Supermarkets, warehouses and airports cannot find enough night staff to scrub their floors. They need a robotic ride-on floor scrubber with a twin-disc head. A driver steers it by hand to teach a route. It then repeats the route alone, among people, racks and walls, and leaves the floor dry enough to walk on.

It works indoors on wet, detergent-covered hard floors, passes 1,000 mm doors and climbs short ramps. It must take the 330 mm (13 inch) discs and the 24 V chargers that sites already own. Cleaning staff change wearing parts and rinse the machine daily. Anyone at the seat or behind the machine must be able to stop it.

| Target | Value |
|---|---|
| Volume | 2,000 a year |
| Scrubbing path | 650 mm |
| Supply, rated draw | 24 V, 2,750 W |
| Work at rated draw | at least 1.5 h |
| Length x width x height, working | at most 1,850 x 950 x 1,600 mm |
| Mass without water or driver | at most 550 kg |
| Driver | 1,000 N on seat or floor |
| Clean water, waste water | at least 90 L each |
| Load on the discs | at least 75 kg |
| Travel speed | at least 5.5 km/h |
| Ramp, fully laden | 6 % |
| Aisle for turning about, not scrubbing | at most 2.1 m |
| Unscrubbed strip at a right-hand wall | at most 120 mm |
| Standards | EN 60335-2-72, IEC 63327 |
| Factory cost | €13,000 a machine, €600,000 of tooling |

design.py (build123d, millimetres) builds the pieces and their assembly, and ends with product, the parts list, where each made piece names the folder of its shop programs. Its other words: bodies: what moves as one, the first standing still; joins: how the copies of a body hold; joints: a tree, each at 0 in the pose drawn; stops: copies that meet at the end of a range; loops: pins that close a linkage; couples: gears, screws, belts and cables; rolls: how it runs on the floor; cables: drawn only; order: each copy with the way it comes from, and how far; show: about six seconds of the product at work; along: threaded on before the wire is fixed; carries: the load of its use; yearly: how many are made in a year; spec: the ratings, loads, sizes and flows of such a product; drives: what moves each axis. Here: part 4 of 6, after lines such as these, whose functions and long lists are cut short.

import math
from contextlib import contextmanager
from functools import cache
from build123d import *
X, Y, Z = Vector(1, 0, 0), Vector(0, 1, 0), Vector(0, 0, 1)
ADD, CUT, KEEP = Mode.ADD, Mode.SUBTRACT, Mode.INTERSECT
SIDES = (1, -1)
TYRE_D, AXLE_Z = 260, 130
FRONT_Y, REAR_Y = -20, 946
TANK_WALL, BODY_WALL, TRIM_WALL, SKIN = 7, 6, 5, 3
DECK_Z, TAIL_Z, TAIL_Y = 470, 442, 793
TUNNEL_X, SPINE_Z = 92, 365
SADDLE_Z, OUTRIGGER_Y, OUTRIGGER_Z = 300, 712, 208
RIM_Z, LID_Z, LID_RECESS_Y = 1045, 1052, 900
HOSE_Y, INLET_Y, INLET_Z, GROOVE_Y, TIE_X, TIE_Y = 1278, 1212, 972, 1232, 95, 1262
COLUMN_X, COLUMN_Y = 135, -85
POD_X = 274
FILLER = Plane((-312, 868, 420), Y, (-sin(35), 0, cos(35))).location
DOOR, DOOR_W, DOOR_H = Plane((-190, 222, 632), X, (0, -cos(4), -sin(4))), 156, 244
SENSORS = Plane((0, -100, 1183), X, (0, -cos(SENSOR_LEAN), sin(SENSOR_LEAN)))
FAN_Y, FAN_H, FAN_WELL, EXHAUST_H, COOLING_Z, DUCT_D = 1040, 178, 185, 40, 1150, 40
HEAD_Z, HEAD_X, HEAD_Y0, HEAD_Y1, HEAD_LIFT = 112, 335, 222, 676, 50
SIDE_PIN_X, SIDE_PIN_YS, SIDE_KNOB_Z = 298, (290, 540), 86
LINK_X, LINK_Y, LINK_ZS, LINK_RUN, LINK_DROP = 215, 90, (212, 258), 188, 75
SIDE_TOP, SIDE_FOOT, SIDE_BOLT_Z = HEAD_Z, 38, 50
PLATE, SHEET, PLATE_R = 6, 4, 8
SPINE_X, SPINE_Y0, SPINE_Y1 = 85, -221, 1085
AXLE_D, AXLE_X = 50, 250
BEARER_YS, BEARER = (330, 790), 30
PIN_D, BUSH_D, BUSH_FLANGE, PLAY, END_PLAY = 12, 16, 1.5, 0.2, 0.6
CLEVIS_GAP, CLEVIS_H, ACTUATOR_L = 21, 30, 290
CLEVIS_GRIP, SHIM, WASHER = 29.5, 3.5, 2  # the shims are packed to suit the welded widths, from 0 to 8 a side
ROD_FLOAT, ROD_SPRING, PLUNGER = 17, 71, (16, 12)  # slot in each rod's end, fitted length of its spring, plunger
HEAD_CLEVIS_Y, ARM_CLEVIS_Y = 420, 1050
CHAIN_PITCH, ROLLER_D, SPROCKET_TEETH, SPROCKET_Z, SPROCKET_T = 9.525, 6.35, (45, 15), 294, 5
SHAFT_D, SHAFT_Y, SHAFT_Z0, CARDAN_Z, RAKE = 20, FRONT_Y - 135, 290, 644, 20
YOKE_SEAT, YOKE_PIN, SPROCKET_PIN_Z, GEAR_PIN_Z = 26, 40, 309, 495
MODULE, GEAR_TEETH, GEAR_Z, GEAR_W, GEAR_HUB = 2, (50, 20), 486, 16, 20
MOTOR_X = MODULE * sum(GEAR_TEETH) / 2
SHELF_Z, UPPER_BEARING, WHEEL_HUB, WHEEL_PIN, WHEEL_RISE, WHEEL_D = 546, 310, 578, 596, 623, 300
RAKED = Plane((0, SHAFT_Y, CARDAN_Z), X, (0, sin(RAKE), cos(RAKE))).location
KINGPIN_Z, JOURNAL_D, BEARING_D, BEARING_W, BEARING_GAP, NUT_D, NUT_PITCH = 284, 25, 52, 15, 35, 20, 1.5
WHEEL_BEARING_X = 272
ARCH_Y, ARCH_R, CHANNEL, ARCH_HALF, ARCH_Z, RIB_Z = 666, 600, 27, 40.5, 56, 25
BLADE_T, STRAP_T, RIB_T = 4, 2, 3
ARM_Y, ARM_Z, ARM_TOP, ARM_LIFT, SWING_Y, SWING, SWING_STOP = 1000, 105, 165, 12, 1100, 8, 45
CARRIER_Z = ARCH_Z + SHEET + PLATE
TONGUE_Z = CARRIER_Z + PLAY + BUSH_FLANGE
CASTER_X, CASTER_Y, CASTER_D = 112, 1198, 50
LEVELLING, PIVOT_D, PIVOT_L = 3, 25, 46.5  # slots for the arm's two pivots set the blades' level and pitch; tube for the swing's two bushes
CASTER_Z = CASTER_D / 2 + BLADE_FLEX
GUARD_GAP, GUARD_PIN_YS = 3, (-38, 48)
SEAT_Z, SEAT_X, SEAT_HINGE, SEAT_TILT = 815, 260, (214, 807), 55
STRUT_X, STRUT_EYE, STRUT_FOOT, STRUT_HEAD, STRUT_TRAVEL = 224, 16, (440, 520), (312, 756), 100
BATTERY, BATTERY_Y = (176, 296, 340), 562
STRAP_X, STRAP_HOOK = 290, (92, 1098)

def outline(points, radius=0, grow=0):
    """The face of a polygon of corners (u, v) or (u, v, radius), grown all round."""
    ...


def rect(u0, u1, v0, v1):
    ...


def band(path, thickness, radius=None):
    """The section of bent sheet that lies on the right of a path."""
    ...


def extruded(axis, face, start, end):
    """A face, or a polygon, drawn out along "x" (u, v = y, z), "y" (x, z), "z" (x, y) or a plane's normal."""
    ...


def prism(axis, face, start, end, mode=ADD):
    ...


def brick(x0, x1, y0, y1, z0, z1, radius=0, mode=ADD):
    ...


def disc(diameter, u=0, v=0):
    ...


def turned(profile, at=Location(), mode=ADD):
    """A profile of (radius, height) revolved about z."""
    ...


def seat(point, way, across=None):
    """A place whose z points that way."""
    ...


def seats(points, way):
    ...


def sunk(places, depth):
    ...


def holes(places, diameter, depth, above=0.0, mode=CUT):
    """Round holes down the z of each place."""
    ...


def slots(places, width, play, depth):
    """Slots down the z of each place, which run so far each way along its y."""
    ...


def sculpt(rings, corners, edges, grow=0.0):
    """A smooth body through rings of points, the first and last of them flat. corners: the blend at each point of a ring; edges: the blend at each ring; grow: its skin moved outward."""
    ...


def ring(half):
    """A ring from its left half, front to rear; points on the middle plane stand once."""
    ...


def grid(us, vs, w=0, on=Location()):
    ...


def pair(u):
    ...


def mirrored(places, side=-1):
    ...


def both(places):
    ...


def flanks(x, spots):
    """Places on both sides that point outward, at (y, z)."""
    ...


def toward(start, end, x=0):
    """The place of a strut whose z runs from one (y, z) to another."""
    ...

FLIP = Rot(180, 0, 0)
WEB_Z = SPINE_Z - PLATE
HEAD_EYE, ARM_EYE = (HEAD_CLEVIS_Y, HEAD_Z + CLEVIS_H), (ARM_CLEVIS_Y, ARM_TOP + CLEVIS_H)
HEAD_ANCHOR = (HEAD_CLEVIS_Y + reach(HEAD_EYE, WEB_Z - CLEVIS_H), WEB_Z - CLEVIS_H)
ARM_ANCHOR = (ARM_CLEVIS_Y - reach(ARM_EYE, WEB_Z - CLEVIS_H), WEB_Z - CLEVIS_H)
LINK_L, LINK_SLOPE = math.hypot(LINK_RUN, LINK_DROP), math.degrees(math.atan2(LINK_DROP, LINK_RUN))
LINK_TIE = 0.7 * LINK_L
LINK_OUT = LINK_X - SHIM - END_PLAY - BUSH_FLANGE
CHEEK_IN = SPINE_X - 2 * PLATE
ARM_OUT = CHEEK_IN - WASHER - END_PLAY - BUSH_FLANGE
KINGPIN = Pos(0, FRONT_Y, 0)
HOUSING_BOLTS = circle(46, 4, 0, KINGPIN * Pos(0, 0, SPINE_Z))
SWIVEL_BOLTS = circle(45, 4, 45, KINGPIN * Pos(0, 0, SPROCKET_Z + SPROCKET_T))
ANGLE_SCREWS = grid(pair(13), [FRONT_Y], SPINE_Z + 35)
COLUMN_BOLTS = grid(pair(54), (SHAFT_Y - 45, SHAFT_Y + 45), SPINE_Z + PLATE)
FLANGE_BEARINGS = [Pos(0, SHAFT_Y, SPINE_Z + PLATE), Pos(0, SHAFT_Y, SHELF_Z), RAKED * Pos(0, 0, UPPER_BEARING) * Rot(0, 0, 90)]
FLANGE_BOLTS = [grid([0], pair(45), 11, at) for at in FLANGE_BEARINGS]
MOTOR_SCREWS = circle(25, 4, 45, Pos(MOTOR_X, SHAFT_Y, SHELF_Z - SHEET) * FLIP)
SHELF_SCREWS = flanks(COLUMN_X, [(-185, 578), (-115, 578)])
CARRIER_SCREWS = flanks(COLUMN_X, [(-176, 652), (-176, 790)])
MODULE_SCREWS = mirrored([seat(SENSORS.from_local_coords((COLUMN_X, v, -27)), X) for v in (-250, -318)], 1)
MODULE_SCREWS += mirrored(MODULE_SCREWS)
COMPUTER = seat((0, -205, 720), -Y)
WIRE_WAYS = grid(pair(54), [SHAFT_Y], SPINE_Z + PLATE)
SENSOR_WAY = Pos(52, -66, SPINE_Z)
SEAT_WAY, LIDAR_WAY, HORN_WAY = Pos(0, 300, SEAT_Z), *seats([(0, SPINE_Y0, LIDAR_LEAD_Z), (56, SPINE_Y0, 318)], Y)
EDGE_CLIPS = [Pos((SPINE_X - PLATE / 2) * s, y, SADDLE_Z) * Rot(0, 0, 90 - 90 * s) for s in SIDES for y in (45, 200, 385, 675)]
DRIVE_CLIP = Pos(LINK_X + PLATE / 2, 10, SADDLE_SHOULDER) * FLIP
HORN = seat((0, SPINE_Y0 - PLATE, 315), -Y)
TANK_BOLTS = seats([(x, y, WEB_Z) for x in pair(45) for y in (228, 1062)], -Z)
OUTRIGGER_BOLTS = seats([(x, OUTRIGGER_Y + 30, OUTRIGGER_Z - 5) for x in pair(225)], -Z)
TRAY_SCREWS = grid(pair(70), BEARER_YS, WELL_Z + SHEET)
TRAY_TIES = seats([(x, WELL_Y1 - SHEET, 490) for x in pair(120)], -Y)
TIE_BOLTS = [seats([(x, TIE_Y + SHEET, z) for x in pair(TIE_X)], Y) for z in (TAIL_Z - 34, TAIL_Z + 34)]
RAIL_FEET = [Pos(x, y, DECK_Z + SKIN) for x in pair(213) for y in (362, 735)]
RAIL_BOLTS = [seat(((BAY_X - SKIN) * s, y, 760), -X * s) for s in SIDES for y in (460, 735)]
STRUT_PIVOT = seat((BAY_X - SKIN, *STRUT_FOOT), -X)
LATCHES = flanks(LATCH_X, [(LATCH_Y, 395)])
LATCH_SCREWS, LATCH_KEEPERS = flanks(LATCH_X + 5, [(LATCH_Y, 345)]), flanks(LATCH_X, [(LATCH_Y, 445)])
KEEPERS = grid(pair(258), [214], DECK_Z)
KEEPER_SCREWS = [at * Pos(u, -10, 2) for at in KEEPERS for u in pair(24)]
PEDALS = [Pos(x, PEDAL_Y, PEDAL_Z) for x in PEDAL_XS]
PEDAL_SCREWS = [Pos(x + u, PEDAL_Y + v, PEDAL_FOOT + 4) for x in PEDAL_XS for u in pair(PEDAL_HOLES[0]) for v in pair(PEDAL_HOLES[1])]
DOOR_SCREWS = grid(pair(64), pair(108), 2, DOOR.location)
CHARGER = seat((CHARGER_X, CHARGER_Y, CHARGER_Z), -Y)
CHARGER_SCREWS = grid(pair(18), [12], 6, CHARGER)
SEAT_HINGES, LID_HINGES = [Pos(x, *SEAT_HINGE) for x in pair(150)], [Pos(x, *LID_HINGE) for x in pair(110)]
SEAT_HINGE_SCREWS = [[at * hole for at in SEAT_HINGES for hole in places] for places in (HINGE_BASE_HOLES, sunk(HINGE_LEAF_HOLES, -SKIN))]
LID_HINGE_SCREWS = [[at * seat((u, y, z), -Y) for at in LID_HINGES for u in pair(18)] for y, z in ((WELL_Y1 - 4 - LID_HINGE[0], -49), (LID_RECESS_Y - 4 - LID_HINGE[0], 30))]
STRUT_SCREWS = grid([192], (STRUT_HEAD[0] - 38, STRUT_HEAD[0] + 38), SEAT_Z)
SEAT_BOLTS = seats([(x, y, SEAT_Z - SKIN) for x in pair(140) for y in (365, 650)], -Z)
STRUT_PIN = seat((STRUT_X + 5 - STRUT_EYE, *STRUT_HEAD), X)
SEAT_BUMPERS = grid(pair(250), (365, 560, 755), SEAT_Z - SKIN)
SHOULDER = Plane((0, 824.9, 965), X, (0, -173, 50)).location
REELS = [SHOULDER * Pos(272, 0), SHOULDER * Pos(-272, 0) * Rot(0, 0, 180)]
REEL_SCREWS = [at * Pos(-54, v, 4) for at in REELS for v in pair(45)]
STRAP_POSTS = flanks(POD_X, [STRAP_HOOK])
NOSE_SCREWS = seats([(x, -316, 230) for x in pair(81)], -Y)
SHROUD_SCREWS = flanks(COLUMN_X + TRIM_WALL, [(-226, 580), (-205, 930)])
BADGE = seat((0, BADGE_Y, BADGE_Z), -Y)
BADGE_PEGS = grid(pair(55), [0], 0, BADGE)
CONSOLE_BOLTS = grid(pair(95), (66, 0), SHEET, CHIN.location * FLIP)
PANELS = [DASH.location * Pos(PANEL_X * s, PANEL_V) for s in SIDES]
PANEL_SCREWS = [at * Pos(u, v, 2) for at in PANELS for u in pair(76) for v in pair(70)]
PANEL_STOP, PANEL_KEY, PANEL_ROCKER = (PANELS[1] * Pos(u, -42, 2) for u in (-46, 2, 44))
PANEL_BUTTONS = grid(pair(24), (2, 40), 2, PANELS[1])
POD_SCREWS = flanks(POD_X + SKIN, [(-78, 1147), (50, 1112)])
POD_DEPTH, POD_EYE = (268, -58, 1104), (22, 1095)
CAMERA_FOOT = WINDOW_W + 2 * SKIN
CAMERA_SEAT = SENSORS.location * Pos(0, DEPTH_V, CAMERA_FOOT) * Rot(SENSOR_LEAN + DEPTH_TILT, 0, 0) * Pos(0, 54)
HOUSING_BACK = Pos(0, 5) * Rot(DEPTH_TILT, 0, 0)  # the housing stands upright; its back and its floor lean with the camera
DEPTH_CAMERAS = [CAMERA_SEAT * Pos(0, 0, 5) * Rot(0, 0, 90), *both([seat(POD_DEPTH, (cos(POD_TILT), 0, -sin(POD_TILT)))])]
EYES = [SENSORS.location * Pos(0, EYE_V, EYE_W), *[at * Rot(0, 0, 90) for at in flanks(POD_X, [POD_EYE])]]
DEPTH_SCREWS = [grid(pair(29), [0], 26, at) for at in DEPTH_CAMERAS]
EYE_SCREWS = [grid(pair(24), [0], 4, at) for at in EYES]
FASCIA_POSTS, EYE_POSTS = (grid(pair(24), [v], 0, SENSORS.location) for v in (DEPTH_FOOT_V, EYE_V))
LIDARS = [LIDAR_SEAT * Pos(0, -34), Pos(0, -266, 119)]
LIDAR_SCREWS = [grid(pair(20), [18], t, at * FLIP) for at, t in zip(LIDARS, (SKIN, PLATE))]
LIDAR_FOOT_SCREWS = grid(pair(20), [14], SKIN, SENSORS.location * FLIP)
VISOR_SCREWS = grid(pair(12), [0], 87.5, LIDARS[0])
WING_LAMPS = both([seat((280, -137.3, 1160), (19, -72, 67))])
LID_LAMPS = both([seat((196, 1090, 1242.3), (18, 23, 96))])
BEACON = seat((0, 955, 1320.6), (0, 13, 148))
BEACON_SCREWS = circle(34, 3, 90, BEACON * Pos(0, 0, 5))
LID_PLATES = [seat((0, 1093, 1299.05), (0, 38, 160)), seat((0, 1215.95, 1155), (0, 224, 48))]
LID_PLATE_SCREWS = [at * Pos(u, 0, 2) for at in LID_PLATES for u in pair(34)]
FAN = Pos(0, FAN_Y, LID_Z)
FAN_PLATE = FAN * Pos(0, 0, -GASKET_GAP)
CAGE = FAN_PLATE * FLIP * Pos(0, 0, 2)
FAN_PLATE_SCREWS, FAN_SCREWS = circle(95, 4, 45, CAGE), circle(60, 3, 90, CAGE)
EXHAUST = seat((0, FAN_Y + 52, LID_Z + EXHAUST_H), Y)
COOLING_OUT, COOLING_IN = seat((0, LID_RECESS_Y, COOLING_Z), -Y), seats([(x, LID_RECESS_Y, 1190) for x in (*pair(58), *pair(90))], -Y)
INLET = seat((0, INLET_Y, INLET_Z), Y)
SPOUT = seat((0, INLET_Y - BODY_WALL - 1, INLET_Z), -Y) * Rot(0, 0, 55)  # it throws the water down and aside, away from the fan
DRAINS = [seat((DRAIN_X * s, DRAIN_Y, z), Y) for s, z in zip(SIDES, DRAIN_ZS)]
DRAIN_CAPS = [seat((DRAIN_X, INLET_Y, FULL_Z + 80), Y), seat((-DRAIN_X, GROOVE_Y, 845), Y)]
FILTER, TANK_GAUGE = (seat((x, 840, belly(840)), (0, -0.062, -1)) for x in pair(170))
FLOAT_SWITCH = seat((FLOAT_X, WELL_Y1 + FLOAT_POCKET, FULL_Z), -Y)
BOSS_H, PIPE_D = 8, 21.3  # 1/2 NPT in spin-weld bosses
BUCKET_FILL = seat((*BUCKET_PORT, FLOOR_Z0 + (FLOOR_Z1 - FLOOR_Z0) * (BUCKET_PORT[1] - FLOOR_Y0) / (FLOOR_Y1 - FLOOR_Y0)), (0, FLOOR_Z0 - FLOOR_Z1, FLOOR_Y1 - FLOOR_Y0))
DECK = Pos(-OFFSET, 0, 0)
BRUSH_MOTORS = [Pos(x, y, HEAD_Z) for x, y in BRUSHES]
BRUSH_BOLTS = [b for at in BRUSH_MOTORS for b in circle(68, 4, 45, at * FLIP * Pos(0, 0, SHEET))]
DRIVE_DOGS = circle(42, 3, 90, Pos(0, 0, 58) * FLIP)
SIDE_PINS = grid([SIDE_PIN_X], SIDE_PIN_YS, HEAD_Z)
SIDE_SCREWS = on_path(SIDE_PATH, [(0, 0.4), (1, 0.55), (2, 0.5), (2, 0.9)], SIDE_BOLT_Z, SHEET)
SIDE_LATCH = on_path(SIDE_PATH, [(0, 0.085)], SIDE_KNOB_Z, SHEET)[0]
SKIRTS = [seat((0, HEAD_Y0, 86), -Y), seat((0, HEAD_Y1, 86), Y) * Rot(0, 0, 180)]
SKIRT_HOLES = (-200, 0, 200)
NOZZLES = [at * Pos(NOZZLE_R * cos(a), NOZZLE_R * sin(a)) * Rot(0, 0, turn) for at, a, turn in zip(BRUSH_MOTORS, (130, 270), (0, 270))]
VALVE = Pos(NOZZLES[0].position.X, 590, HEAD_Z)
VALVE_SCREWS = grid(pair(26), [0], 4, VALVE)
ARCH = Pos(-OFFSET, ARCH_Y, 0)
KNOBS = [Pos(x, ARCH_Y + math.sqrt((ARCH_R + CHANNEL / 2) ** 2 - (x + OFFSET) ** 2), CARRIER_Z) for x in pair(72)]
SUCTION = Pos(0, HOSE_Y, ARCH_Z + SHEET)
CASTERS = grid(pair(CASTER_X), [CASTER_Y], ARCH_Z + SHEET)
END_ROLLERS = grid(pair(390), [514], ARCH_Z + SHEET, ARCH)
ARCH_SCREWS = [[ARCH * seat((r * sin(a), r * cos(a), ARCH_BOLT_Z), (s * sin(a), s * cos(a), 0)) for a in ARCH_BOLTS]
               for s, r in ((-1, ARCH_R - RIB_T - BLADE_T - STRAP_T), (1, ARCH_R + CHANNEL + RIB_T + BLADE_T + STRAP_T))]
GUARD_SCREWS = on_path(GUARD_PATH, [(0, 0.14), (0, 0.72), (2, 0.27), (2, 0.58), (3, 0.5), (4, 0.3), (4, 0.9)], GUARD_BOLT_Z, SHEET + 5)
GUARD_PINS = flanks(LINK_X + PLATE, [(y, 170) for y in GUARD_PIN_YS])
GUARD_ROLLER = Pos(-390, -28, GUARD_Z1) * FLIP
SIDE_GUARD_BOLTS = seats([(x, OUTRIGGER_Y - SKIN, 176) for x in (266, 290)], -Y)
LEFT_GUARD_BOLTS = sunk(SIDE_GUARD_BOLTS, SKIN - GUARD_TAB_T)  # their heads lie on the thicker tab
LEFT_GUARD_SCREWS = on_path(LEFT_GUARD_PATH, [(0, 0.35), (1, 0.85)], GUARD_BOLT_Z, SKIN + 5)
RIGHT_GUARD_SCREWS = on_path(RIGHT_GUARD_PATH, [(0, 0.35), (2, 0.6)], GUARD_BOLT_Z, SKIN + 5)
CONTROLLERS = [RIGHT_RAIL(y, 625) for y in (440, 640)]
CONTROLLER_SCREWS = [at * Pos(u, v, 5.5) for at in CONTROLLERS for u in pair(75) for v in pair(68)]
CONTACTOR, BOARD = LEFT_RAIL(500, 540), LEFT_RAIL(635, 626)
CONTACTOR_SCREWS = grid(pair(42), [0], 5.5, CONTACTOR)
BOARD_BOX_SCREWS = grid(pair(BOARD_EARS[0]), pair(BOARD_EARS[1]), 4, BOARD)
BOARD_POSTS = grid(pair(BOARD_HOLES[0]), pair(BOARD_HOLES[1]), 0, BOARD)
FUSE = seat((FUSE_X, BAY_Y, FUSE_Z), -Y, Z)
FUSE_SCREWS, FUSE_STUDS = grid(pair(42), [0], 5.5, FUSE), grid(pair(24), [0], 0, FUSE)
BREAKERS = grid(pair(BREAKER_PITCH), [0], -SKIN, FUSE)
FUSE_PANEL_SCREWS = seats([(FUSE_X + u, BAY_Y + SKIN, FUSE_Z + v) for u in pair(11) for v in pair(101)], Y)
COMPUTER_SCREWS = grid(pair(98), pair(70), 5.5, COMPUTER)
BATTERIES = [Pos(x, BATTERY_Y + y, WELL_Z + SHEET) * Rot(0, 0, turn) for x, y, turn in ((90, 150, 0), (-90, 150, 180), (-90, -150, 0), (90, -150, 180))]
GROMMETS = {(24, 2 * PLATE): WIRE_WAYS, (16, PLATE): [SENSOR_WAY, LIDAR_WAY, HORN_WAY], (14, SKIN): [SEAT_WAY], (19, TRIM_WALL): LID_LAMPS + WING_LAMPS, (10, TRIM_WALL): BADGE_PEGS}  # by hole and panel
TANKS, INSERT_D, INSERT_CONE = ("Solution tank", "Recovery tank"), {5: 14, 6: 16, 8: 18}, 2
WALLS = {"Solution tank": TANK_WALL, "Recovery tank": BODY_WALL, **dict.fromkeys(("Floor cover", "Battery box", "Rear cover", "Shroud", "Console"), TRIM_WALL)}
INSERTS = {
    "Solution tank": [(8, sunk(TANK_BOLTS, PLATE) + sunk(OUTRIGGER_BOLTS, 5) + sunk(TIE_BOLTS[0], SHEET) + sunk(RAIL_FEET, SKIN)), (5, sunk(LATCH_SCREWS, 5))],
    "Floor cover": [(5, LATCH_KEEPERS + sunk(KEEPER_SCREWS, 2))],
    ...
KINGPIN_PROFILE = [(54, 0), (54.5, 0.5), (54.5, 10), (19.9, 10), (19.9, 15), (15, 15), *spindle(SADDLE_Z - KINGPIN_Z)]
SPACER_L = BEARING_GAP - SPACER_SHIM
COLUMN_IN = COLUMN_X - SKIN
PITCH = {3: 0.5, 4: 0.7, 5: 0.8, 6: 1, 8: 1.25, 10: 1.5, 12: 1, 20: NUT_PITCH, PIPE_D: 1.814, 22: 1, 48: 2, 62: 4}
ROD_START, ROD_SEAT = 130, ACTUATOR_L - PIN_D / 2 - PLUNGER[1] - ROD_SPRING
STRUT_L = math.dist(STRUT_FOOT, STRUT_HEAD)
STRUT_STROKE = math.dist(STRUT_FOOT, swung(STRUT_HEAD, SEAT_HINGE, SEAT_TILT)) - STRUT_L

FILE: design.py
def make_gas_spring_rod():
    with BuildPart() as p:
        turned([(0, 200.3 - STRUT_STROKE), (6.95, 200.3 - STRUT_STROKE), (6.95, 215 - STRUT_STROKE), (4, 215 - STRUT_STROKE), (4, STRUT_L - 8), (0, STRUT_L - 8)])
        prism("x", outline(rect(-9, 9, STRUT_L - 14, STRUT_L + 9), 8), 5.2 - STRUT_EYE, 4.8)
        prism("x", disc(10.1, 0, STRUT_L), -30, 30, CUT)
    return p.part


def seat_form(grow=0):
    def section(back, face, half, bolster, inset=0):
        """Across the seat, from its shell to the face that the driver rests on."""
        a, b = Vector(0, *back), Vector(0, *face)
        up = (b - a).normalized()
        a, b, half = a + up * inset, b - up * inset, half - inset
        spots = [(0, b - up * bolster), (half * 0.58, b - up * bolster * 0.7), (half * 0.8, b + up * bolster * 0.4), (half, b - up * bolster * 0.3), (half - 8, a)]
        return ring([(x, q.Y, q.Z) for x, q in spots])

    front, top = ((280, 868), (276, 966), 236), ((784, 1212), (708, 1220), 172)
    rings = [section(*front, 4, 26), section(*front, 8), section((420, 860), (420, 962), 244, 14), section((700, 858), (616, 962), 230, 16),
             section((750, 1020), (655, 1045), 222, 22), section((790, 1165), (690, 1168), 214, 14), section(*top, 4), section(*top, 2, 22)]
    half = [0, 0, 26, 24]
    return sculpt(rings, [0, *half, *half[::-1]], [0, 24, 0, 75, 0, 0, 24, 0], grow)


def make_seat():
    with BuildPart() as p:
        add(seat_form())
        # Seams beside the backrest's bolsters and along the cushion's sides
        seams = [extruded("y", band([(x * s, z) for x, z in ((178, 1186), (120, 1146), (120, 1030), (176, 1010))], 5, 30), 600, 716) for s in SIDES]
        seams += [extruded("z", band([(x * s, y) for x, y in ((186, 296), (128, 350), (128, 560))], 5, 40), 925, 990) for s in SIDES]
        core = seat_form(-5)
        add([seam.cut(core) for seam in seams], mode=CUT)
        # Slides and their lever
        for x in pair(140):
            brick(x - 18, x + 18, 335, 680, SEAT_Z, 872, 4)
        brick(140, 176, 300, 345, 832, 842, 4)
        holes(sunk(SEAT_BOLTS, SKIN), 8, 18)
    return p.part

def make_strap_reel():
    with BuildPart() as p:
        brick(-64, 12, -62, 62, 0, 4, 6)
        turned([(0, -64), (36, -64, 3), (38, -44), (36.5, -42), (38, -40), (38, 40), (36.5, 42), (38, 44), (36, 64, 3), (0, 64)], Pos(0, 0, 42) * Rot(90, 0, 0))
        brick(-16, 12, -56, 56, 4, 20)
        brick(10, 28, -36, 36, 50, 86, 4)
        brick(STRAP_X - 272, STRAP_X - 270.5, -32, 32, 70, 86, mode=CUT)
        holes(grid([-54], pair(45), 4), 6.6, 4)
    return p.part


STRAP_RUN = Vector(*tuple((SHOULDER * Pos(0, 0, 80)).position)[1:]) - Vector(*STRAP_HOOK)
STRAP_PLANE = Plane((0, *STRAP_HOOK), (0, STRAP_RUN.X, STRAP_RUN.Y), X)
HOOK_SLOT = STRAP_PLANE.location * Rot(0, 0, 20)


def make_strap():
    with BuildPart() as p:
        prism(STRAP_PLANE, rect(18, STRAP_RUN.length, -25, 25), 0, 1.5)
    return p.part


def make_strap_hook():
    """The reel's pull seats it on the post; lifted off, it runs back to the reel."""
    with BuildPart() as p:
        prism(STRAP_PLANE, outline([(-11, -15), (8, -15), (18, -27), (40, -27), (40, 27), (18, 27), (6, 11), (-11, 11)], 4), 0, SKIN)
        slots([HOOK_SLOT * Pos(0, -20, SKIN)], 8.4, 20, SKIN)
    return p.part


# ================================================================ assembly, in the order of building
# Screws without a lock nut, but for knobs and thumb screws, go in with medium thread-locker, and pipe threads with sealant

PLACES, BODIES, JOINS, STEPS = {}, {"chassis": []}, [], [[]]
UP, DOWN, FORE, AFT = Z * 900, Z * -500, Y * -700, Y * 700


def fit(name, places, body="chassis"):
    """Adds copies of a piece to a body and gives their names."""
    places, known = places if isinstance(places, list) else [places], PLACES.setdefault(name, [])
    copies = [f"{name}-{len(known) + k + 1}" for k in range(len(places))]
    known += places
    BODIES.setdefault(body, []).extend(copies)
    return copies


def placed(name, piece):
    return [at * piece for at in PLACES[name]]


def step(copies, *moves):
    """Copies go in along these moves, which are listed from their place outward."""
    STEPS[-1].append({"put": copies, **({"path": [[round(v, 3) for v in move] for move in moves]} if moves else {})})
    return copies


def wind(copies):
    STEPS[-1].append({"put": copies, "in_place": "wound"})


def join(copies, how, *hosts):
    JOINS.extend([copy, host if "-" in host else f"{host}-1", how] for copy in copies for host in hosts)
    return copies


def put(name, places, *moves, body="chassis"):
    return step(fit(name, places, body), *moves)


def plug(name, places, travel=60, body="chassis"):
    """Copies that go in along their own z."""
    places, ways = places if isinstance(places, list) else [places], {}
    copies = fit(name, places, body)
    for copy, at in zip(copies, places):
        ways.setdefault(tuple(round(v * travel, 3) + 0 for v in at.z_axis.direction), []).append(copy)
    for move, together in ways.items():
        step(together, move)
    return copies


def screw(d, length, places, body="chassis", kind="Screw"):
    return plug(f"{kind} M{d}x{length}", places, length + 12, body)


def bolt(d, length, places, body="chassis"):
    return screw(d, length, places, body, "Bolt")


@contextmanager
def aside(name, *moves):
    """What is put inside is built as a group, and goes in along the moves."""
    STEPS.append([])
    yield
    steps = STEPS.pop()
    STEPS[-1].append({"group": name, "steps": steps})
    step([f"@{name}"], *moves)


def moulded(name, body="chassis"):
    kind, how = ("Weld insert", "weld") if name in TANKS else ("Rivet nut", "stake")
    put(name, Location(), body=body)
    for thread, places in INSERTS[name]:
        join(plug(f"{kind} M{thread} grip {WALLS[name]}", places, 36, body), how, name)


def behind(places, depth):
    return [at * FLIP for at in sunk(places, depth)]


def weld_nuts(host, d, places, depth, body="chassis", kind="Weld nut"):
    """On the back of a sheet, that deep under the heads of their screws."""
    join(plug(f"{kind} M{d}", behind(places, depth), 12, body), "weld", host)


def nutted(name, at, d, places, depth, *moves, body="chassis", kind="Weld nut"):
    """A piece that gets its weld nuts before it goes in."""
    with aside(f"{name} {len(PLACES.get(name, [])) + 1} with nuts", *moves):
        copies = put(name, at, body=body)
        weld_nuts(*copies, d, places, depth, body, kind)
    return copies


def on_deck(places):
    return [DECK * at for at in places]


def out(at, travel):
    return at.z_axis.direction * travel


def upright(places):
    return [at if at.y_axis.direction.Z > 0 else at * Rot(0, 0, 180) for at in places]


def clevis(at, host, body="chassis"):
    join(plug("Clevis lug", grid((CLEVIS_GAP / 2, -CLEVIS_GAP / 2 - SHEET), [0], 0, at), 400, body), "weld", host)


def pinned(at, body="chassis", *further):
    put(f"Clevis pin {PIN_D}x{CLEVIS_GRIP}", at, out(at, CLEVIS_GRIP + 15), *further, body=body)
    put("Retaining clip", at * Pos(0, 0, -CLEVIS_GRIP - 1.1), at.x_axis.direction * -25, *further, body=body)


def pivots(places, packing, shoulder, seat_depth, body="chassis", way=DOWN):
    """At each place on a plate's inner face: a packing, a shoulder screw from within that seats so far from the face, and its nut outside."""
    put(packing, [at * FLIP for at in places], way, body=body)
    plug(f"Shoulder screw {PIN_D}x{shoulder}", behind(places, seat_depth), shoulder + 24, body)
    plug("Flange nut M10", sunk(places, -PLATE), 16, body)


def actuator(name, at, lift, *moves):
    """With the spring and the plunger in its rod."""
    with aside(f"{lift} lift", *moves):
        step(fit(name, at, f"{lift} actuator") + fit(f"{name} rod", at, f"{lift} rod"))
        plug("Rod spring", at * Pos(0, 0, ROD_SEAT), 120, f"{lift} rod")
        plug("Rod plunger", at * Pos(0, 0, ROD_SEAT + ROD_SPRING), 50, f"{lift} rod")


def bearings(kind, at, inner, outer, housing):
    """Two bearings, pressed into both ends of a housing; they slide on their journal. The shims set the wheels' end play and the kingpin's preload."""
    for z, way in ((0, -1), (BEARING_W + BEARING_GAP, 1)):
        rings = fit(f"{kind} inner ring", at * Pos(0, 0, z), inner), fit(f"{kind} outer ring", at * Pos(0, 0, z), outer)
        step(rings[0] + join(rings[1], "press", housing), out(at, 60 * way))
        if way < 0:
            put("Bearing spacer", at * Pos(0, 0, BEARING_W), out(at, 90), body=inner)
            put("Bearing shims", at * Pos(0, 0, BEARING_W + SPACER_L), out(at, 60), body=inner)


def lock_nuts(at, body="chassis"):
    for k in range(2):
        plug("Lock nut M20", at * Pos(0, 0, 2 * BEARING_W + BEARING_GAP + 10 * k), 45, body)


def flange_bearing(k, body, shelf, *nuts_way):
    """Bolted through a shelf of that thickness."""
    at = FLANGE_BEARINGS[k]
    step(fit("Flange bearing housing", at) + fit("Flange bearing ring", BEARING_COLLARS[k], body), out(at, 60))
    put(f"Bolt M10x{35 if shelf > PLATE else 30}", FLANGE_BOLTS[k], out(at, 45), at.x_axis.direction * -50, FORE)
    put("Lock nut M10", behind(FLANGE_BOLTS[k], 11 + shelf), *(nuts_way or (out(at, -30), FORE)))


def set_screw(k, body):
    screw(6, 6, BEARING_COLLARS[k] * seat((16, 0, 30), X), body, "Set screw")


def cross_pin(at, z, d, length, body, *hosts):
    join(plug(f"Pin {d}x{length}", at * seat((0, length / 2, z), -Y), length + 10, body), "press", *hosts)


def grommet(at, *hosts, body="chassis"):
    hole, panel = next(size for size, places in GROMMETS.items() if at in places)
    join(plug(f"Grommet {hole}x{panel}", at, panel + 10, body), "snap", *hosts)


def lamps(places, host, body="chassis"):
    for at in places:
        grommet(at, host, body=body)
        join(plug("Signal lamp", at * Pos(0, 0, 2), 30, body), "press", f"Grommet 19x{TRIM_WALL}-{len(PLACES[f'Grommet 19x{TRIM_WALL}'])}")


def tank_fitting(name, at, tank):
    join(plug("Tank boss", at, 30), "weld", tank)
    plug(name, at * Pos(0, 0, BOSS_H), 80)


def hose_end(name, at, spigot, *moves):
    """A cuff or an elbow, clamped on its spigot."""
    with aside(f"{name} {len(PLACES.get(name, [])) + 1} with clamp", *moves):
        cuff = join(put(name, at), "press", spigot)
        join(put("Hose clamp", at * Pos(0, 0, 8) * Rot(0, 0, 180), out(at, -30)), "clamp", *cuff)


def drain(at, tank):
    hose_end("Hose cuff", at * Pos(0, 0, 5), *join(plug("Tank spigot", at, 260), "weld", tank), out(at, 260))


def switch(name, at, body="chassis"):
    plug(name, at, 50, body)
    plug("Switch nut", at * FLIP * Pos(0, 0, 2), 45, body)


SHAFT = Pos(0, SHAFT_Y, 0)
PINION = Pos(MOTOR_X, SHAFT_Y, 0) * Rot(0, 0, 180 / GEAR_TEETH[1])
BEARING_COLLARS = [at * Rot(0, 0, a) for at, a in zip(FLANGE_BEARINGS, (-90, -90, 180))]
HUBS = flanks(WHEEL_BEARING_X, [(REAR_Y, AXLE_Z)])
PIVOT = Pos(0, SWING_Y, TONGUE_Z)
PEDAL_PIECES = {"brake pedal": "Brake pedal", "go pedal": "Pedal"}
ACTUATORS = [toward(HEAD_ANCHOR, HEAD_EYE) * Rot(0, 0, 180), toward(ARM_ANCHOR, ARM_EYE)]
GAS_SPRING = toward(STRUT_FOOT, STRUT_HEAD, STRUT_X)
TURNED_OVER = Rot(0, 180, 0)
SIDE_SQUEEGEES = [(s, side, turn, DECK * mirrored([SIDE_LATCH], s)[0]) for s, side, turn in ((1, "Left", Location()), (-1, "Right", TURNED_OVER))]

# Chassis weldment
put("Backbone", Location())
weld_nuts("Backbone", 10, COLUMN_BOLTS, 2 * PLATE)
join(put("Axle cheek", [Pos(SPINE_X - 2 * PLATE, 0, 0), Pos(PLATE - SPINE_X, 0, 0)], DOWN), "weld", "Backbone")
join(put("Axle tube", seat((0, REAR_Y, AXLE_Z), X), X * 600), "weld", "Axle cheek-1", "Axle cheek-2")
join(plug("Stub axle", flanks(AXLE_X, [(REAR_Y, AXLE_Z)])), "weld", "Axle tube")
join(nutted("Outrigger", Pos(0, OUTRIGGER_Y, OUTRIGGER_Z), 8, both(SIDE_GUARD_BOLTS), SKIN + 5, DOWN), "weld", "Axle cheek-1", "Axle cheek-2")
join(nutted("Saddle", Location(), 8, GUARD_PINS, PLATE, DOWN), "weld", "Backbone")
join(nutted("Nose plate", Location(), 8, [HORN], PLATE, FORE), "weld", "Backbone")
join(nutted("Nose bracket", Location(), 6, NOSE_SCREWS, 28 + SHEET, FORE), "weld", "Nose plate")
join(put("Bearer", grid([0], BEARER_YS, SPINE_Z), UP), "weld", "Backbone")
for y, _ in (HEAD_ANCHOR, ARM_ANCHOR):
    clevis(Pos(0, y, WEB_Z) * FLIP, "Backbone")

grommet(SENSOR_WAY, "Backbone")
grommet(LIDAR_WAY, "Nose plate")
grommet(HORN_WAY, "Nose plate")
join(plug("Edge clip", EDGE_CLIPS, -400), "clamp", "Backbone")
join(plug("Edge clip", DRIVE_CLIP, -400), "clamp", "Saddle")

# Steered drive wheel and rear wheels
with aside("kingpin housing", DOWN):
    put("Kingpin housing", KINGPIN * Pos(0, 0, SADDLE_Z))
    bearings("Pivot bearing", KINGPIN * Pos(0, 0, SADDLE_Z), "swivel", "chassis", "Kingpin housing-1")
bolt(8, 16, HOUSING_BOLTS[1::2])
with aside("swivel", DOWN):
    step(fit("Wheel drive", Pos(0, FRONT_Y, AXLE_Z), "swivel") + fit("Drive wheel", seat((0, FRONT_Y, AXLE_Z), X), "drive wheel"))
    put("Stop arm", KINGPIN * Pos(0, 0, KINGPIN_Z - PLATE), UP, body="swivel")
    put("Kingpin", KINGPIN * Pos(0, 0, KINGPIN_Z), UP, body="swivel")
    put("Steering sprocket", KINGPIN * Pos(0, 0, SPROCKET_Z), UP, body="swivel")
    bolt(8, 30, SWIVEL_BOLTS, "swivel")
lock_nuts(KINGPIN * Pos(0, 0, SADDLE_Z), "swivel")
plug("Magnet", KINGPIN * Pos(0, 0, KINGPIN_Z + KINGPIN_PROFILE[-1][1]), 30, "swivel")
nutted("Sensor bridge", KINGPIN * Pos(0, 0, SPINE_Z), 4, ANGLE_SCREWS, 7, UP, kind="Stainless weld nut")
bolt(8, 16, sunk(HOUSING_BOLTS[::2], -2))
plug("Angle sensor", KINGPIN * Pos(0, 0, SPINE_Z + 30))
screw(4, 12, ANGLE_SCREWS)
for n, (at, body) in enumerate(zip(HUBS, ("left wheel", "right wheel")), 1):
    with aside(body, out(at, 200)):
        step(fit("Rear wheel", at, body) + fit("Rear tyre", at, body))
        bearings("Bearing", at, "chassis", body, f"Rear wheel-{n}")
    lock_nuts(at)
    join(plug("Hub cap", at * Pos(0, 0, 84), 40, body), "snap", f"Rear wheel-{n}")
put("Lidar", LIDARS[1], FORE)
screw(5, 12, LIDAR_SCREWS[1])
plug("Horn", HORN)

# Scrub head on its parallel links
for n, (z, body) in enumerate(zip(LINK_ZS[::-1], ("upper links", "lower links"))):
    link = Pos(0, LINK_Y, z) * Rot(-LINK_SLOPE, 0, 0)
    with aside(body, DOWN):
        tie = put("Link tie", link * seat((0, LINK_TIE, 0), X), body=body)
        for s in SIDES:
            bar = join(put("Lift link", link * Pos((LINK_OUT - PLATE / 2) * s, 0, 0), X * 100 * s, body=body), "weld", *tie)
            join(plug("Bush", [link * seat((LINK_OUT * s, y, 0), X * s) for y in (0, LINK_L)], 20, body), "press", *bar)
    pivots(flanks(LINK_X, [(LINK_Y, z)]), "Shim pack", 16, 0)
with aside("scrub head", DOWN):
    skirt_screws = on_deck([at * Pos(u, 0, 5) for at in SKIRTS for u in SKIRT_HOLES])
    put("Head plate", DECK, body="head")
    for d, places, depth in ((8, on_deck(both(SIDE_PINS)), SHEET), (6, skirt_screws, 5 + SHEET), (5, on_deck(VALVE_SCREWS), 4 + SHEET)):
        weld_nuts("Head plate", d, places, depth, "head")
    join(put("Head lug", [Pos(LINK_X, 0, 0), Pos(-LINK_X - PLATE, 0, 0)], UP, body="head"), "weld", "Head plate")
    clevis(Pos(0, HEAD_CLEVIS_Y, HEAD_Z), "Head plate", "head")
    for _, _, turn, latch in SIDE_SQUEEGEES:
        join(nutted("Latch bracket", DECK * Pos(0, 0, SIDE_KNOB_Z) * turn, 8, [latch], 2 * SHEET + BLADE_T, DOWN, body="head"), "weld", "Head plate")
    for at, body in zip(on_deck(BRUSH_MOTORS), ("left brush", "right brush")):
        step(fit("Brush motor", at, "head") + fit("Brush motor shaft", at * Pos(0, 0, -HEAD_Z), body), UP)
    bolt(8, 16, on_deck(BRUSH_BOLTS), "head")
    for name, at in zip(("Nozzle tee", "Nozzle elbow"), on_deck(NOZZLES)):
        plug(name, at, 300, "head")
    plug("Lock nut M10", behind(on_deck(NOZZLES), SHEET), 40, "head")
    for n, ((x, y, _), body) in enumerate(zip((at.position for at in on_deck(BRUSH_MOTORS)), ("left brush", "right brush")), 1):
        put("Key", Pos(x + 9.5, y, 64), X * 30, body=body)
        with aside(f"{body} hub", DOWN):
            put("Drive hub", Pos(x, y, 0), body=body)
            screw(8, 12, [Pos(x, y, 0) * at for at in DRIVE_DOGS], body, "Cap screw")
        plug("Hub washer", Pos(x, y, 52) * FLIP, 40, body)
        bolt(8, 20, Pos(x, y, 50) * FLIP, body)
        join(put("Brush", Pos(x, y, 0), DOWN, body=body), "snap", f"Drive hub-{n}")
    plug("Skirt", on_deck(SKIRTS), body="head")
    plug("Skirt strap", on_deck(sunk(SKIRTS, -3)), body="head")
    screw(6, 16, skirt_screws, "head")
    plug("Solution valve", DECK * VALVE, body="head")
    screw(5, 12, on_deck(VALVE_SCREWS), "head")
    plug("Shoulder screw 10x5", on_deck(both(SIDE_PINS)), 30, "head")
    for s, side, turn, latch in SIDE_SQUEEGEES:
        with aside(f"{side} squeegee", X * 260 * s):
            frame, screws = put(f"{side} side frame", DECK, body="head"), on_deck(mirrored(SIDE_SCREWS, s))
            join(put("Side top", DECK * Pos(0, 0, HEAD_Z + SHEET / 2) * turn, UP, body="head"), "weld", *frame)
            put("Side blade", DECK * Pos(0, 0, SIDE_BOLT_Z) * turn, X * -150 * s, body="head")
            nutted("Side strap", DECK * Pos(0, 0, SIDE_BOLT_Z) * turn, 5, screws, SHEET + BLADE_T + RIB_T, X * -150 * s, body="head", kind="Stainless weld nut")
            screw(5, 16, screws, "head")
        plug(f"{side} latch", latch, body="head")
    actuator("Actuator", ACTUATORS[0], "head", UP)
    pinned(seat((-CLEVIS_GAP / 2 - SHEET, *HEAD_EYE), -X), "head")
for z in LINK_ZS:
    pivots(flanks(LINK_X, [(LINK_Y + LINK_RUN, z - LINK_DROP)]), "Shim pack", 16, 0, "head", UP)
pinned(seat((CLEVIS_GAP / 2 + SHEET, *HEAD_ANCHOR), X), "chassis", Z * -50, X * 500)

# Rear squeegee on its trailing arm
actuator("Arm actuator", ACTUATORS[1], "arm", Z * -15, AFT)
pinned(seat((CLEVIS_GAP / 2 + SHEET, *ARM_ANCHOR), X), "chassis", DOWN)
with aside("squeegee arm", DOWN):
    put("Squeegee arm", Location(), body="arm")
    join(put("Arm tongue", PIVOT, DOWN, body="arm"), "weld", "Squeegee arm")
    join(put("Pivot tube", PIVOT, DOWN, body="arm"), "weld", "Arm tongue")
    clevis(Pos(0, ARM_CLEVIS_Y, ARM_TOP), "Squeegee arm", "arm")
    join(plug("Bush", flanks(ARM_OUT, [(ARM_Y, ARM_Z)]), 20, "arm"), "press", "Squeegee arm")
    join(plug("Bush", [PIVOT * FLIP, PIVOT * Pos(0, 0, PIVOT_L)], 20, "arm"), "press", "Pivot tube")
    with aside("carrier", DOWN):
        put("Squeegee carrier", Location(), body="squeegee")
        peg = Pos(0, SWING_Y - SWING_STOP, CARRIER_Z)
        screw(8, 16, peg, "squeegee", "Cap screw")
        plug("Lock nut M8", behind([peg], PLATE), 40, "squeegee")
        put("Washer M10", sunk(CASTERS, WASHER), DOWN, body="squeegee")
        for at, body in zip(sunk(CASTERS, WASHER), ("left caster", "right caster")):
            step(fit("Caster fork", at, "squeegee") + fit("Caster wheel", seat((at.position.X, CASTER_Y, CASTER_Z), X), body), DOWN)
        plug("Lock nut M10", sunk(CASTERS, -PLATE), 40, "squeegee")
    plug("Shoulder screw 12x50", Pos(0, SWING_Y, CARRIER_Z), 110, "squeegee")
    plug("Lock nut M10", Pos(0, SWING_Y, CARRIER_Z - PLATE) * FLIP, 40, "squeegee")
pivots(flanks(CHEEK_IN, [(ARM_Y, ARM_Z)]), "Washer M10", 10, WASHER)
pinned(seat((CLEVIS_GAP / 2 + SHEET, *ARM_EYE), X), "arm", AFT)
with aside("squeegee", AFT):
    put("Squeegee top", ARCH, body="squeegee")
    weld_nuts("Squeegee top", 8, KNOBS, PLATE + SHEET, "squeegee", "Stainless weld nut")
    for name, screws in zip(("Front rib", "Rear rib"), ARCH_SCREWS):
        join(nutted(name, ARCH, 5, screws, STRAP_T + BLADE_T + RIB_T, DOWN, body="squeegee", kind="Stainless weld nut"), "weld", "Squeegee top")
    ends = [ARCH * Rot(0, 0, -ARCH_HALF * s) * seat((0, ARCH_R + CHANNEL / 2, 0), X * s, Y * s) for s in SIDES]
    join(put("Channel end", ends, DOWN, body="squeegee"), "weld", "Squeegee top", "Front rib", "Rear rib")
    join(plug("Suction port", SUCTION, body="squeegee"), "weld", "Squeegee top")
    for side, way, screws in zip(("Front", "Rear"), (FORE, AFT), ARCH_SCREWS):
        put(f"{side} blade", ARCH, way, body="squeegee")
        put(f"{side} strap", ARCH, way, body="squeegee")
        screw(5, 16, screws, "squeegee", "Thumb screw")
    for at, body in zip(END_ROLLERS, ("left roller", "right roller")):
        plug("Wall roller", at * Pos(0, 0, 0.5), body=body)
    plug("Shoulder screw 10x25", END_ROLLERS, 50, "squeegee")
    plug("Lock nut M8", behind(END_ROLLERS, SHEET), 80, "squeegee")
plug("Star knob", KNOBS, 30, "squeegee")
join(plug("Hose cuff", SUCTION * Pos(0, 0, 7), 60, "squeegee"), "press", "Suction port")

# Solution tank and floor
with aside("solution tank", UP):
    moulded("Solution tank")
    join(plug("Filler neck", FILLER), "weld", "Solution tank")
    plug("Fill cap", FILLER)
    join(plug("Bucket plug", BUCKET_FILL), "snap", "Solution tank")
    drain(DRAINS[1], "Solution tank")
    tank_fitting("Solution filter", FILTER, "Solution tank")
    tank_fitting("Level switch", TANK_GAUGE, "Solution tank")
put("Bolt M8x25", TANK_BOLTS[::2], Z * -90, Y * -95, DOWN)
for at, s in zip(TANK_BOLTS[1::2], SIDES):
    put("Bolt M8x25", at, Z * -40, Y * 45, Z * -172, X * 500 * s)
bolt(8, 25, OUTRIGGER_BOLTS)
with aside("floor cover", UP):
    moulded("Floor cover", "chassis")
    plug("Cover keeper", KEEPERS)
    screw(5, 16, KEEPER_SCREWS)
plug("Rubber latch", upright(LATCHES))
screw(5, 20, LATCH_SCREWS)
plug("Latch keeper", LATCH_KEEPERS, 40)

# Steering column
with aside("column", UP):
    put("Column foot", Location())
    for x, screws in ((COLUMN_IN, SHROUD_SCREWS[:2]), (-COLUMN_X, SHROUD_SCREWS[2:])):
        join(nutted("Column side", Pos(x, 0, 0), 6, screws, TRIM_WALL + SKIN, UP), "weld", "Column foot")
    join(put("Column back", Location(), AFT), "weld", "Column foot", "Column side-1", "Column side-2")
    join(put("Pedal plate", Location(), X * -300), "weld", "Column side-2")
    join(put("Bearing shelf", RAKED * Pos(0, 0, UPPER_BEARING), UP), "weld", "Column side-1", "Column side-2")
    flange_bearing(2, "steering wheel", PLATE)
    join(put("Column top", Location(), UP), "weld", "Column side-1", "Column side-2")
bolt(10, 20, COLUMN_BOLTS)
for at in WIRE_WAYS:
    grommet(at, "Backbone")
flange_bearing(0, "lower shaft", 2 * PLATE, Z * -75, X * 130, DOWN)
with aside("steering drive", Z * 125, FORE):
    put("Motor shelf", Location())
    weld_nuts("Motor shelf", 6, SHELF_SCREWS, SKIN + SHEET)
    flange_bearing(1, "lower shaft", SHEET)
    step(fit("Steering motor", Pos(MOTOR_X, SHAFT_Y, SHELF_Z)) + fit("Steering motor shaft", PINION * Pos(0, 0, SHELF_Z), "steering motor"), UP)
    screw(5, 12, MOTOR_SCREWS)
    put("Steering pinion", PINION * Pos(0, 0, GEAR_Z), DOWN, body="steering motor")
    cross_pin(PINION, GEAR_PIN_Z, 4, 26, "steering motor", "Steering pinion", "Steering motor shaft")
    put("Lower shaft", SHAFT, UP, body="lower shaft")
    put("Steering gear", SHAFT * Pos(0, 0, GEAR_Z), DOWN, body="lower shaft")
    cross_pin(SHAFT, GEAR_PIN_Z, 6, 36, "lower shaft", "Steering gear", "Lower shaft")
    set_screw(1, "lower shaft")
screw(6, 12, SHELF_SCREWS)
set_screw(0, "lower shaft")
put("Shaft sprocket", SHAFT * Pos(0, 0, SPROCKET_Z), Z * -32, X * 150, body="lower shaft")
cross_pin(SHAFT, SPROCKET_PIN_Z, 6, 32, "lower shaft", "Shaft sprocket", "Lower shaft")
wind(fit("Chain", KINGPIN * Pos(0, 0, SPROCKET_Z)))
step(fit("Cardan yoke", SHAFT * Pos(0, 0, CARDAN_Z), "lower shaft") + fit("Cardan cross", RAKED, "cardan cross") + fit("Cardan yoke", RAKED * FLIP * Rot(0, 0, 90), "steering wheel"), Z * 40, FORE)
cross_pin(SHAFT, CARDAN_Z - YOKE_PIN, 6, 36, "lower shaft", "Cardan yoke-1", "Lower shaft")
put("Upper shaft", RAKED, out(RAKED, 700), body="steering wheel")
cross_pin(RAKED, YOKE_PIN, 6, 36, "steering wheel", "Cardan yoke-2", "Upper shaft")
set_screw(2, "steering wheel")

# Perimeter guards
with aside("front guard", FORE):
    put("Front guard", Location())
    weld_nuts("Front guard", 6, GUARD_SCREWS, 5 + SHEET)
    join(put("Guard rib", Location(), UP), "weld", "Front guard")
    for name in ("Left guard arm", "Right guard arm"):
        join(put(name, Location(), UP), "weld", "Front guard")
    weld_nuts("Right guard arm", 8, [GUARD_ROLLER], PLATE)
    put("Front bristles", Location(), FORE)
    screw(6, 16, GUARD_SCREWS, kind="Truss screw")
    plug("Wall roller", GUARD_ROLLER * Pos(0, 0, 0.5), body="guard roller")
    plug("Shoulder screw 10x25", GUARD_ROLLER, 50)
for n, at in enumerate(GUARD_PINS, 1):
    with aside(f"guard pin {n}", out(at, 80)):
        put("Shoulder screw 10x60", at)
        plug("Washer M10", at * Pos(0, 0, 58), -90)
        plug("Guard spring", at * Pos(0, 0, GUARD_GAP + PLATE), -90)
for s, side, screws in ((1, "Left", LEFT_GUARD_SCREWS), (-1, "Right", RIGHT_GUARD_SCREWS)):
    with aside(f"{side} guard", X * 300 * s):
        put(f"{side} side guard", Location())
        weld_nuts(f"{side} side guard", 6, screws, 5 + SKIN)
        if s > 0:
            join(put("Guard tab", Location(), UP), "weld", "Left side guard")
        put(f"{side} bristles", Location(), Vector(100 * s, -100, 0))
        screw(6, 16, screws, kind="Truss screw")
    bolt(8, 20 if s > 0 else 16, LEFT_GUARD_BOLTS if s > 0 else mirrored(SIDE_GUARD_BOLTS))

# Battery bay
put("Battery tray", Location(), UP)
screw(8, 16, TRAY_SCREWS)
with aside("battery box", UP):
    moulded("Battery box")
    with aside("fuse panel", AFT):
        put("Fuse panel", Location())
        weld_nuts("Fuse panel", 5, FUSE_SCREWS, 5.5 + SKIN)
        plug("Main fuse", FUSE)
        screw(5, 16, FUSE_SCREWS)
        for name, at in zip(("Control breaker", "Charge breaker"), BREAKERS):
            plug(name, at, -40)
        plug("Breaker nut", sunk(BREAKERS, -SKIN), 30)
    screw(5, 16, FUSE_PANEL_SCREWS)
    plug("Breaker door", DOOR.location)
    screw(5, 16, DOOR_SCREWS)
    plug("Charger socket", CHARGER)
    screw(5, 20, CHARGER_SCREWS)
with aside("left rail", X * -20, UP):
    put("Left rail", Location())
    weld_nuts("Left rail", 5, sunk(CONTACTOR_SCREWS, 5.5) + sunk(BOARD_BOX_SCREWS, 4), SKIN)
    weld_nuts("Left rail", 8, [STRUT_PIVOT], SKIN)
    join(plug("Standoff", sunk(BOARD_POSTS, SKIN), -30), "press", "Left rail")  # self-clinching
    plug("Interface board", BOARD * Pos(0, 0, 9))
    screw(3, 6, sunk(BOARD_POSTS, -10.6))
    plug("Board box", BOARD)
    screw(5, 12, BOARD_BOX_SCREWS)
    plug("Contactor", CONTACTOR)
    screw(5, 16, CONTACTOR_SCREWS)
nutted("Right rail", Location(), 5, CONTROLLER_SCREWS, 5.5 + SKIN, X * 20, UP)
screw(8, 20, RAIL_FEET + RAIL_BOLTS)
for name, at in zip(("Traction controller", "Scrub controller"), CONTROLLERS):
    put(name, at, X * 20, UP)
screw(5, 16, CONTROLLER_SCREWS)

# Recovery tank and rear cover
with aside("recovery tank", UP):
    moulded("Recovery tank")
    inlet = join(plug("Tank spigot", INLET, 120), "weld", "Recovery tank")
    join(plug("Hose elbow", INLET * Pos(0, 0, 5) * Rot(0, 0, 180)), "press", *inlet)  # the suction hose pulls off for rinsing
    hose_end("Hose elbow", SPOUT, *inlet, Y * -110, UP)
    drain(DRAINS[0], "Recovery tank")
    tank_fitting("Level switch", FLOAT_SWITCH, "Recovery tank")
    plug("Drain cap", DRAIN_CAPS)
    screw(5, 16, [at * Pos(0, 32, 3) for at in DRAIN_CAPS])
    wind(join(fit("Lid gasket", Pos(0, 0, RIM_Z)), "clamp", "Recovery tank"))
screw(8, 20, TRAY_TIES)
plug("Tank tie", seats([(x, TIE_Y, TAIL_Z) for x in pair(TIE_X)], Y), 100)
bolt(8, 25, TIE_BOLTS[0])
bolt(8, 20, TIE_BOLTS[1])

with aside("rear cover", UP):
    moulded("Rear cover", "lid")
    with aside("fan", DOWN):
        put("Fan plate", FAN_PLATE, body="lid")
        join(put("Splash baffle", FAN_PLATE, DOWN, body="lid"), "weld", "Fan plate")
        plug("Fan gasket", FAN_PLATE, body="lid")
        plug("Washer M6", behind(FAN_SCREWS + FAN_PLATE_SCREWS, 2), body="lid")
        plug("Vacuum fan", FAN, body="lid")
        join(plug("Fan collar", FAN * Pos(0, 0, FAN_H), body="lid"), "glue", "Vacuum fan")
        plug("Float cage", CAGE, body="lid")
        screw(6, 16, sunk(FAN_SCREWS, -4), "lid")
        join(plug("Fan filter", CAGE, 130, "lid"), "press", "Float cage")
    screw(6, 20, FAN_PLATE_SCREWS, "lid")
    join(plug("Exhaust muffler", EXHAUST, 200, "lid"), "press", "Vacuum fan")
    join(plug("Vent tube", COOLING_OUT, 120, "lid"), "snap", "Rear cover")
    plug("Beacon base", BEACON, body="lid")
    screw(5, 20, BEACON_SCREWS, "lid")
    plug("Beacon lens", BEACON, body="lid")
    for name, at in zip(("Stop button", "Start button"), LID_PLATES):
        with aside(f"cover {name.lower()}", out(at, 70)):
            put("Button plate", at, body="lid")
            switch(name, at * Pos(0, 0, 2), "lid")
    screw(5, 16, LID_PLATE_SCREWS, "lid")
    lamps(LID_LAMPS, "Rear cover", "lid")
for at in LID_HINGES:
    step(fit("Lid hinge base", at) + fit("Lid hinge leaf", at, "lid"), Y * -100)
plug("Screw M6x20", LID_HINGE_SCREWS[0], 200)
plug("Screw M6x20", LID_HINGE_SCREWS[1], 200, "lid")

# Batteries and seat
with aside("gas spring", X * -60, Z * 400):
    step(fit("Gas spring", GAS_SPRING, "gas spring") + fit("Gas spring rod", GAS_SPRING, "gas spring rod"))
    with aside("strut bracket", X * -60):
        put("Strut bracket", Location(), body="seat")
        weld_nuts("Strut bracket", 6, STRUT_SCREWS, SKIN + SHEET, "seat")
        weld_nuts("Strut bracket", 8, [STRUT_PIN], SHEET, "seat")
    plug("Shoulder screw 10x16", STRUT_PIN, 50, "seat")
plug("Shoulder screw 10x16", STRUT_PIVOT, 40)
for at in BATTERIES[::-1]:  # the front pair goes in by the rear pair's place, as it does under the open seat
    join(put("Battery", at, *[Z * 10, Y * (BATTERY[1] + 4)] * (at.position.Y < BATTERY_Y), Z * 520), "rests", "Battery tray")
for at in SEAT_HINGES:
    step(fit("Seat hinge base", at) + fit("Seat hinge leaf", at, "seat"), Z * 60)
screw(6, 16, SEAT_HINGE_SCREWS[0])
with aside("seat", Z * 30, Y * -30, UP):
    put("Seat plate", Location(), body="seat")
    grommet(SEAT_WAY, "Seat plate", body="seat")
    put("Seat", Location(), UP, body="seat")
    bolt(8, 16, SEAT_BOLTS, "seat")
    join(plug("Seat bumper", SEAT_BUMPERS, -30, "seat"), "glue", "Seat plate")
put("Screw M6x12", SEAT_HINGE_SCREWS[1] + STRUT_SCREWS, Z * 16, Y * -150, UP, body="seat")

# Console
with aside("console", out(RAKED, 400)):
    moulded("Console")
    step(fit("Touchscreen", PANELS[0]) + fit("Screen glass", PANELS[0]), out(PANELS[0], 60))
    with aside("control panel", out(PANELS[1], 70)):
        put("Control panel", PANELS[1])
        for name, at in [("Stop button", PANEL_STOP), ("Key switch", PANEL_KEY), ("Direction switch", PANEL_ROCKER), *[("Push button", at) for at in PANEL_BUTTONS]]:
            switch(name, at)
    screw(5, 16, PANEL_SCREWS)
    lamps(WING_LAMPS, "Console")
    plug("Depth camera", DEPTH_CAMERAS[1:])
    screw(5, 40, DEPTH_SCREWS[1] + DEPTH_SCREWS[2], kind="Cap screw")
    plug("Camera", EYES[1:])
    screw(5, 16, EYE_SCREWS[1] + EYE_SCREWS[2])
    plug("Strap post", STRAP_POSTS, 20)
bolt(8, 20, CONSOLE_BOLTS)
join(plug("Steering boot", RAKED * Pos(0, 0, WHEEL_HUB - 38), 120), "snap", "Console")
plug("Steering wheel", RAKED * Pos(0, 0, WHEEL_HUB), 80, "steering wheel")
cross_pin(RAKED, WHEEL_PIN, 6, 50, "steering wheel", "Steering wheel", "Upper shaft")
for s, at in zip(SIDES, REELS):
    strap = fit("Strap", Pos(STRAP_X * s - 1.5 * (s < 0), 0, 0)) + fit("Strap hook", Pos(STRAP_X * s - SKIN * (s > 0), 0, 0))
    step(fit("Strap reel", at) + strap, HOOK_SLOT.y_axis.direction * 30, X * 150 * s)
screw(6, 20, REEL_SCREWS)
for s, side in ((1, "Left"), (-1, "Right")):
    plug(f"{side} pod", seat((POD_X * s, 0, POD_EYE[1]), X * s, Y * s), 80)
screw(5, 16, POD_SCREWS)

# Computer, sensor module and shroud
with aside("computer", FORE):
    put("Computer carrier", Location())
    weld_nuts("Computer carrier", 6, CARRIER_SCREWS, 2 * SKIN)
    weld_nuts("Computer carrier", 5, COMPUTER_SCREWS, 5.5 + SKIN)
    plug("Computer", COMPUTER)
    screw(5, 16, COMPUTER_SCREWS)
screw(6, 12, CARRIER_SCREWS)
with aside("sensor module", out(SENSORS.location, 300)):
    put("Sensor plate", SENSORS.location)
    weld_nuts("Sensor plate", 6, MODULE_SCREWS, 2 * SKIN)
    weld_nuts("Sensor plate", 5, FASCIA_POSTS + EYE_POSTS, SKIN)
    with aside("upper lidar", out(SENSORS.location, 100)):
        put("Lidar bracket", SENSORS.location)
        weld_nuts("Lidar bracket", 5, LIDAR_FOOT_SCREWS, 2 * SKIN)
        plug("Lidar", LIDARS[0])
        screw(5, 10, LIDAR_SCREWS[0])
    screw(5, 12, LIDAR_FOOT_SCREWS)
    plug("Sensor post", EYE_POSTS, 20)
    plug("Fascia post", FASCIA_POSTS, 20)
    plug("Camera", EYES[0])
    screw(5, 12, EYE_SCREWS[0])
screw(6, 12, MODULE_SCREWS)
with aside("shroud", FORE):
    moulded("Shroud")
    for at in BADGE_PEGS:
        grommet(at, "Shroud")
    join(plug("Nameplate", BADGE, 30), "press", *[f"Grommet 10x{TRIM_WALL}-{n}" for n in (1, 2)])
plug("Nose sleeve", sunk(NOSE_SCREWS, 23), 40)
screw(6, 40, NOSE_SCREWS)
plug("Washer M6", SHROUD_SCREWS, 130)
plug("Screw M6x16", sunk(SHROUD_SCREWS, -1.6), 130)
plug("Fascia", SENSORS.location, 200)
nutted("Camera bracket", SENSORS.location, 5, DEPTH_SCREWS[0], 31 + SKIN, out(SENSORS.location, 150))
plug("Screw M5x16", sunk(FASCIA_POSTS, -CAMERA_FOOT), 120)
with aside("front depth camera", out(SENSORS.location, 150)):
    put("Camera housing", CAMERA_SEAT * HOUSING_BACK.inverse())
    put("Depth camera", DEPTH_CAMERAS[0], Y * -60)
screw(5, 40, DEPTH_SCREWS[0], kind="Cap screw")
plug("Lidar visor", LIDARS[0] * Pos(0, 0, 86))
screw(3, 6, VISOR_SCREWS)
for at, (body, name) in zip(PEDALS, PEDAL_PIECES.items()):
    step(fit("Pedal base", at) + fit(name, at, body), Z * 15, Y * 150)
screw(5, 10, PEDAL_SCREWS)


# ================================================================ pieces

TEAL, GREY, BLACK, ZINC = "#0c8394 plastic", "#6f7275 plastic", "black plastic", "zinc steel"
STEEL, STAINLESS = "mild steel S235", "stainless steel 304"


def made(material, finish, *names):
    return {name: {"folder": name.lower().replace(" ", "_"), "material": material, "finish": finish} for name in names}


def unit(bought, material, finish, grams, *threads):
    return {"bought": bought, "material": material, "finish": finish, "grams": grams, **({"threads": sum(threads, [])} if threads else {})}


def tapped(d, depth, places, male=False):
    """Threads down the z of each place."""
    point = lambda at: [round(v, 3) for v in at.position]
    return [{"male": male, "d": d, "pitch": PITCH[d], "from": point(at), "to": point(at * Pos(0, 0, -depth))} for at in places]
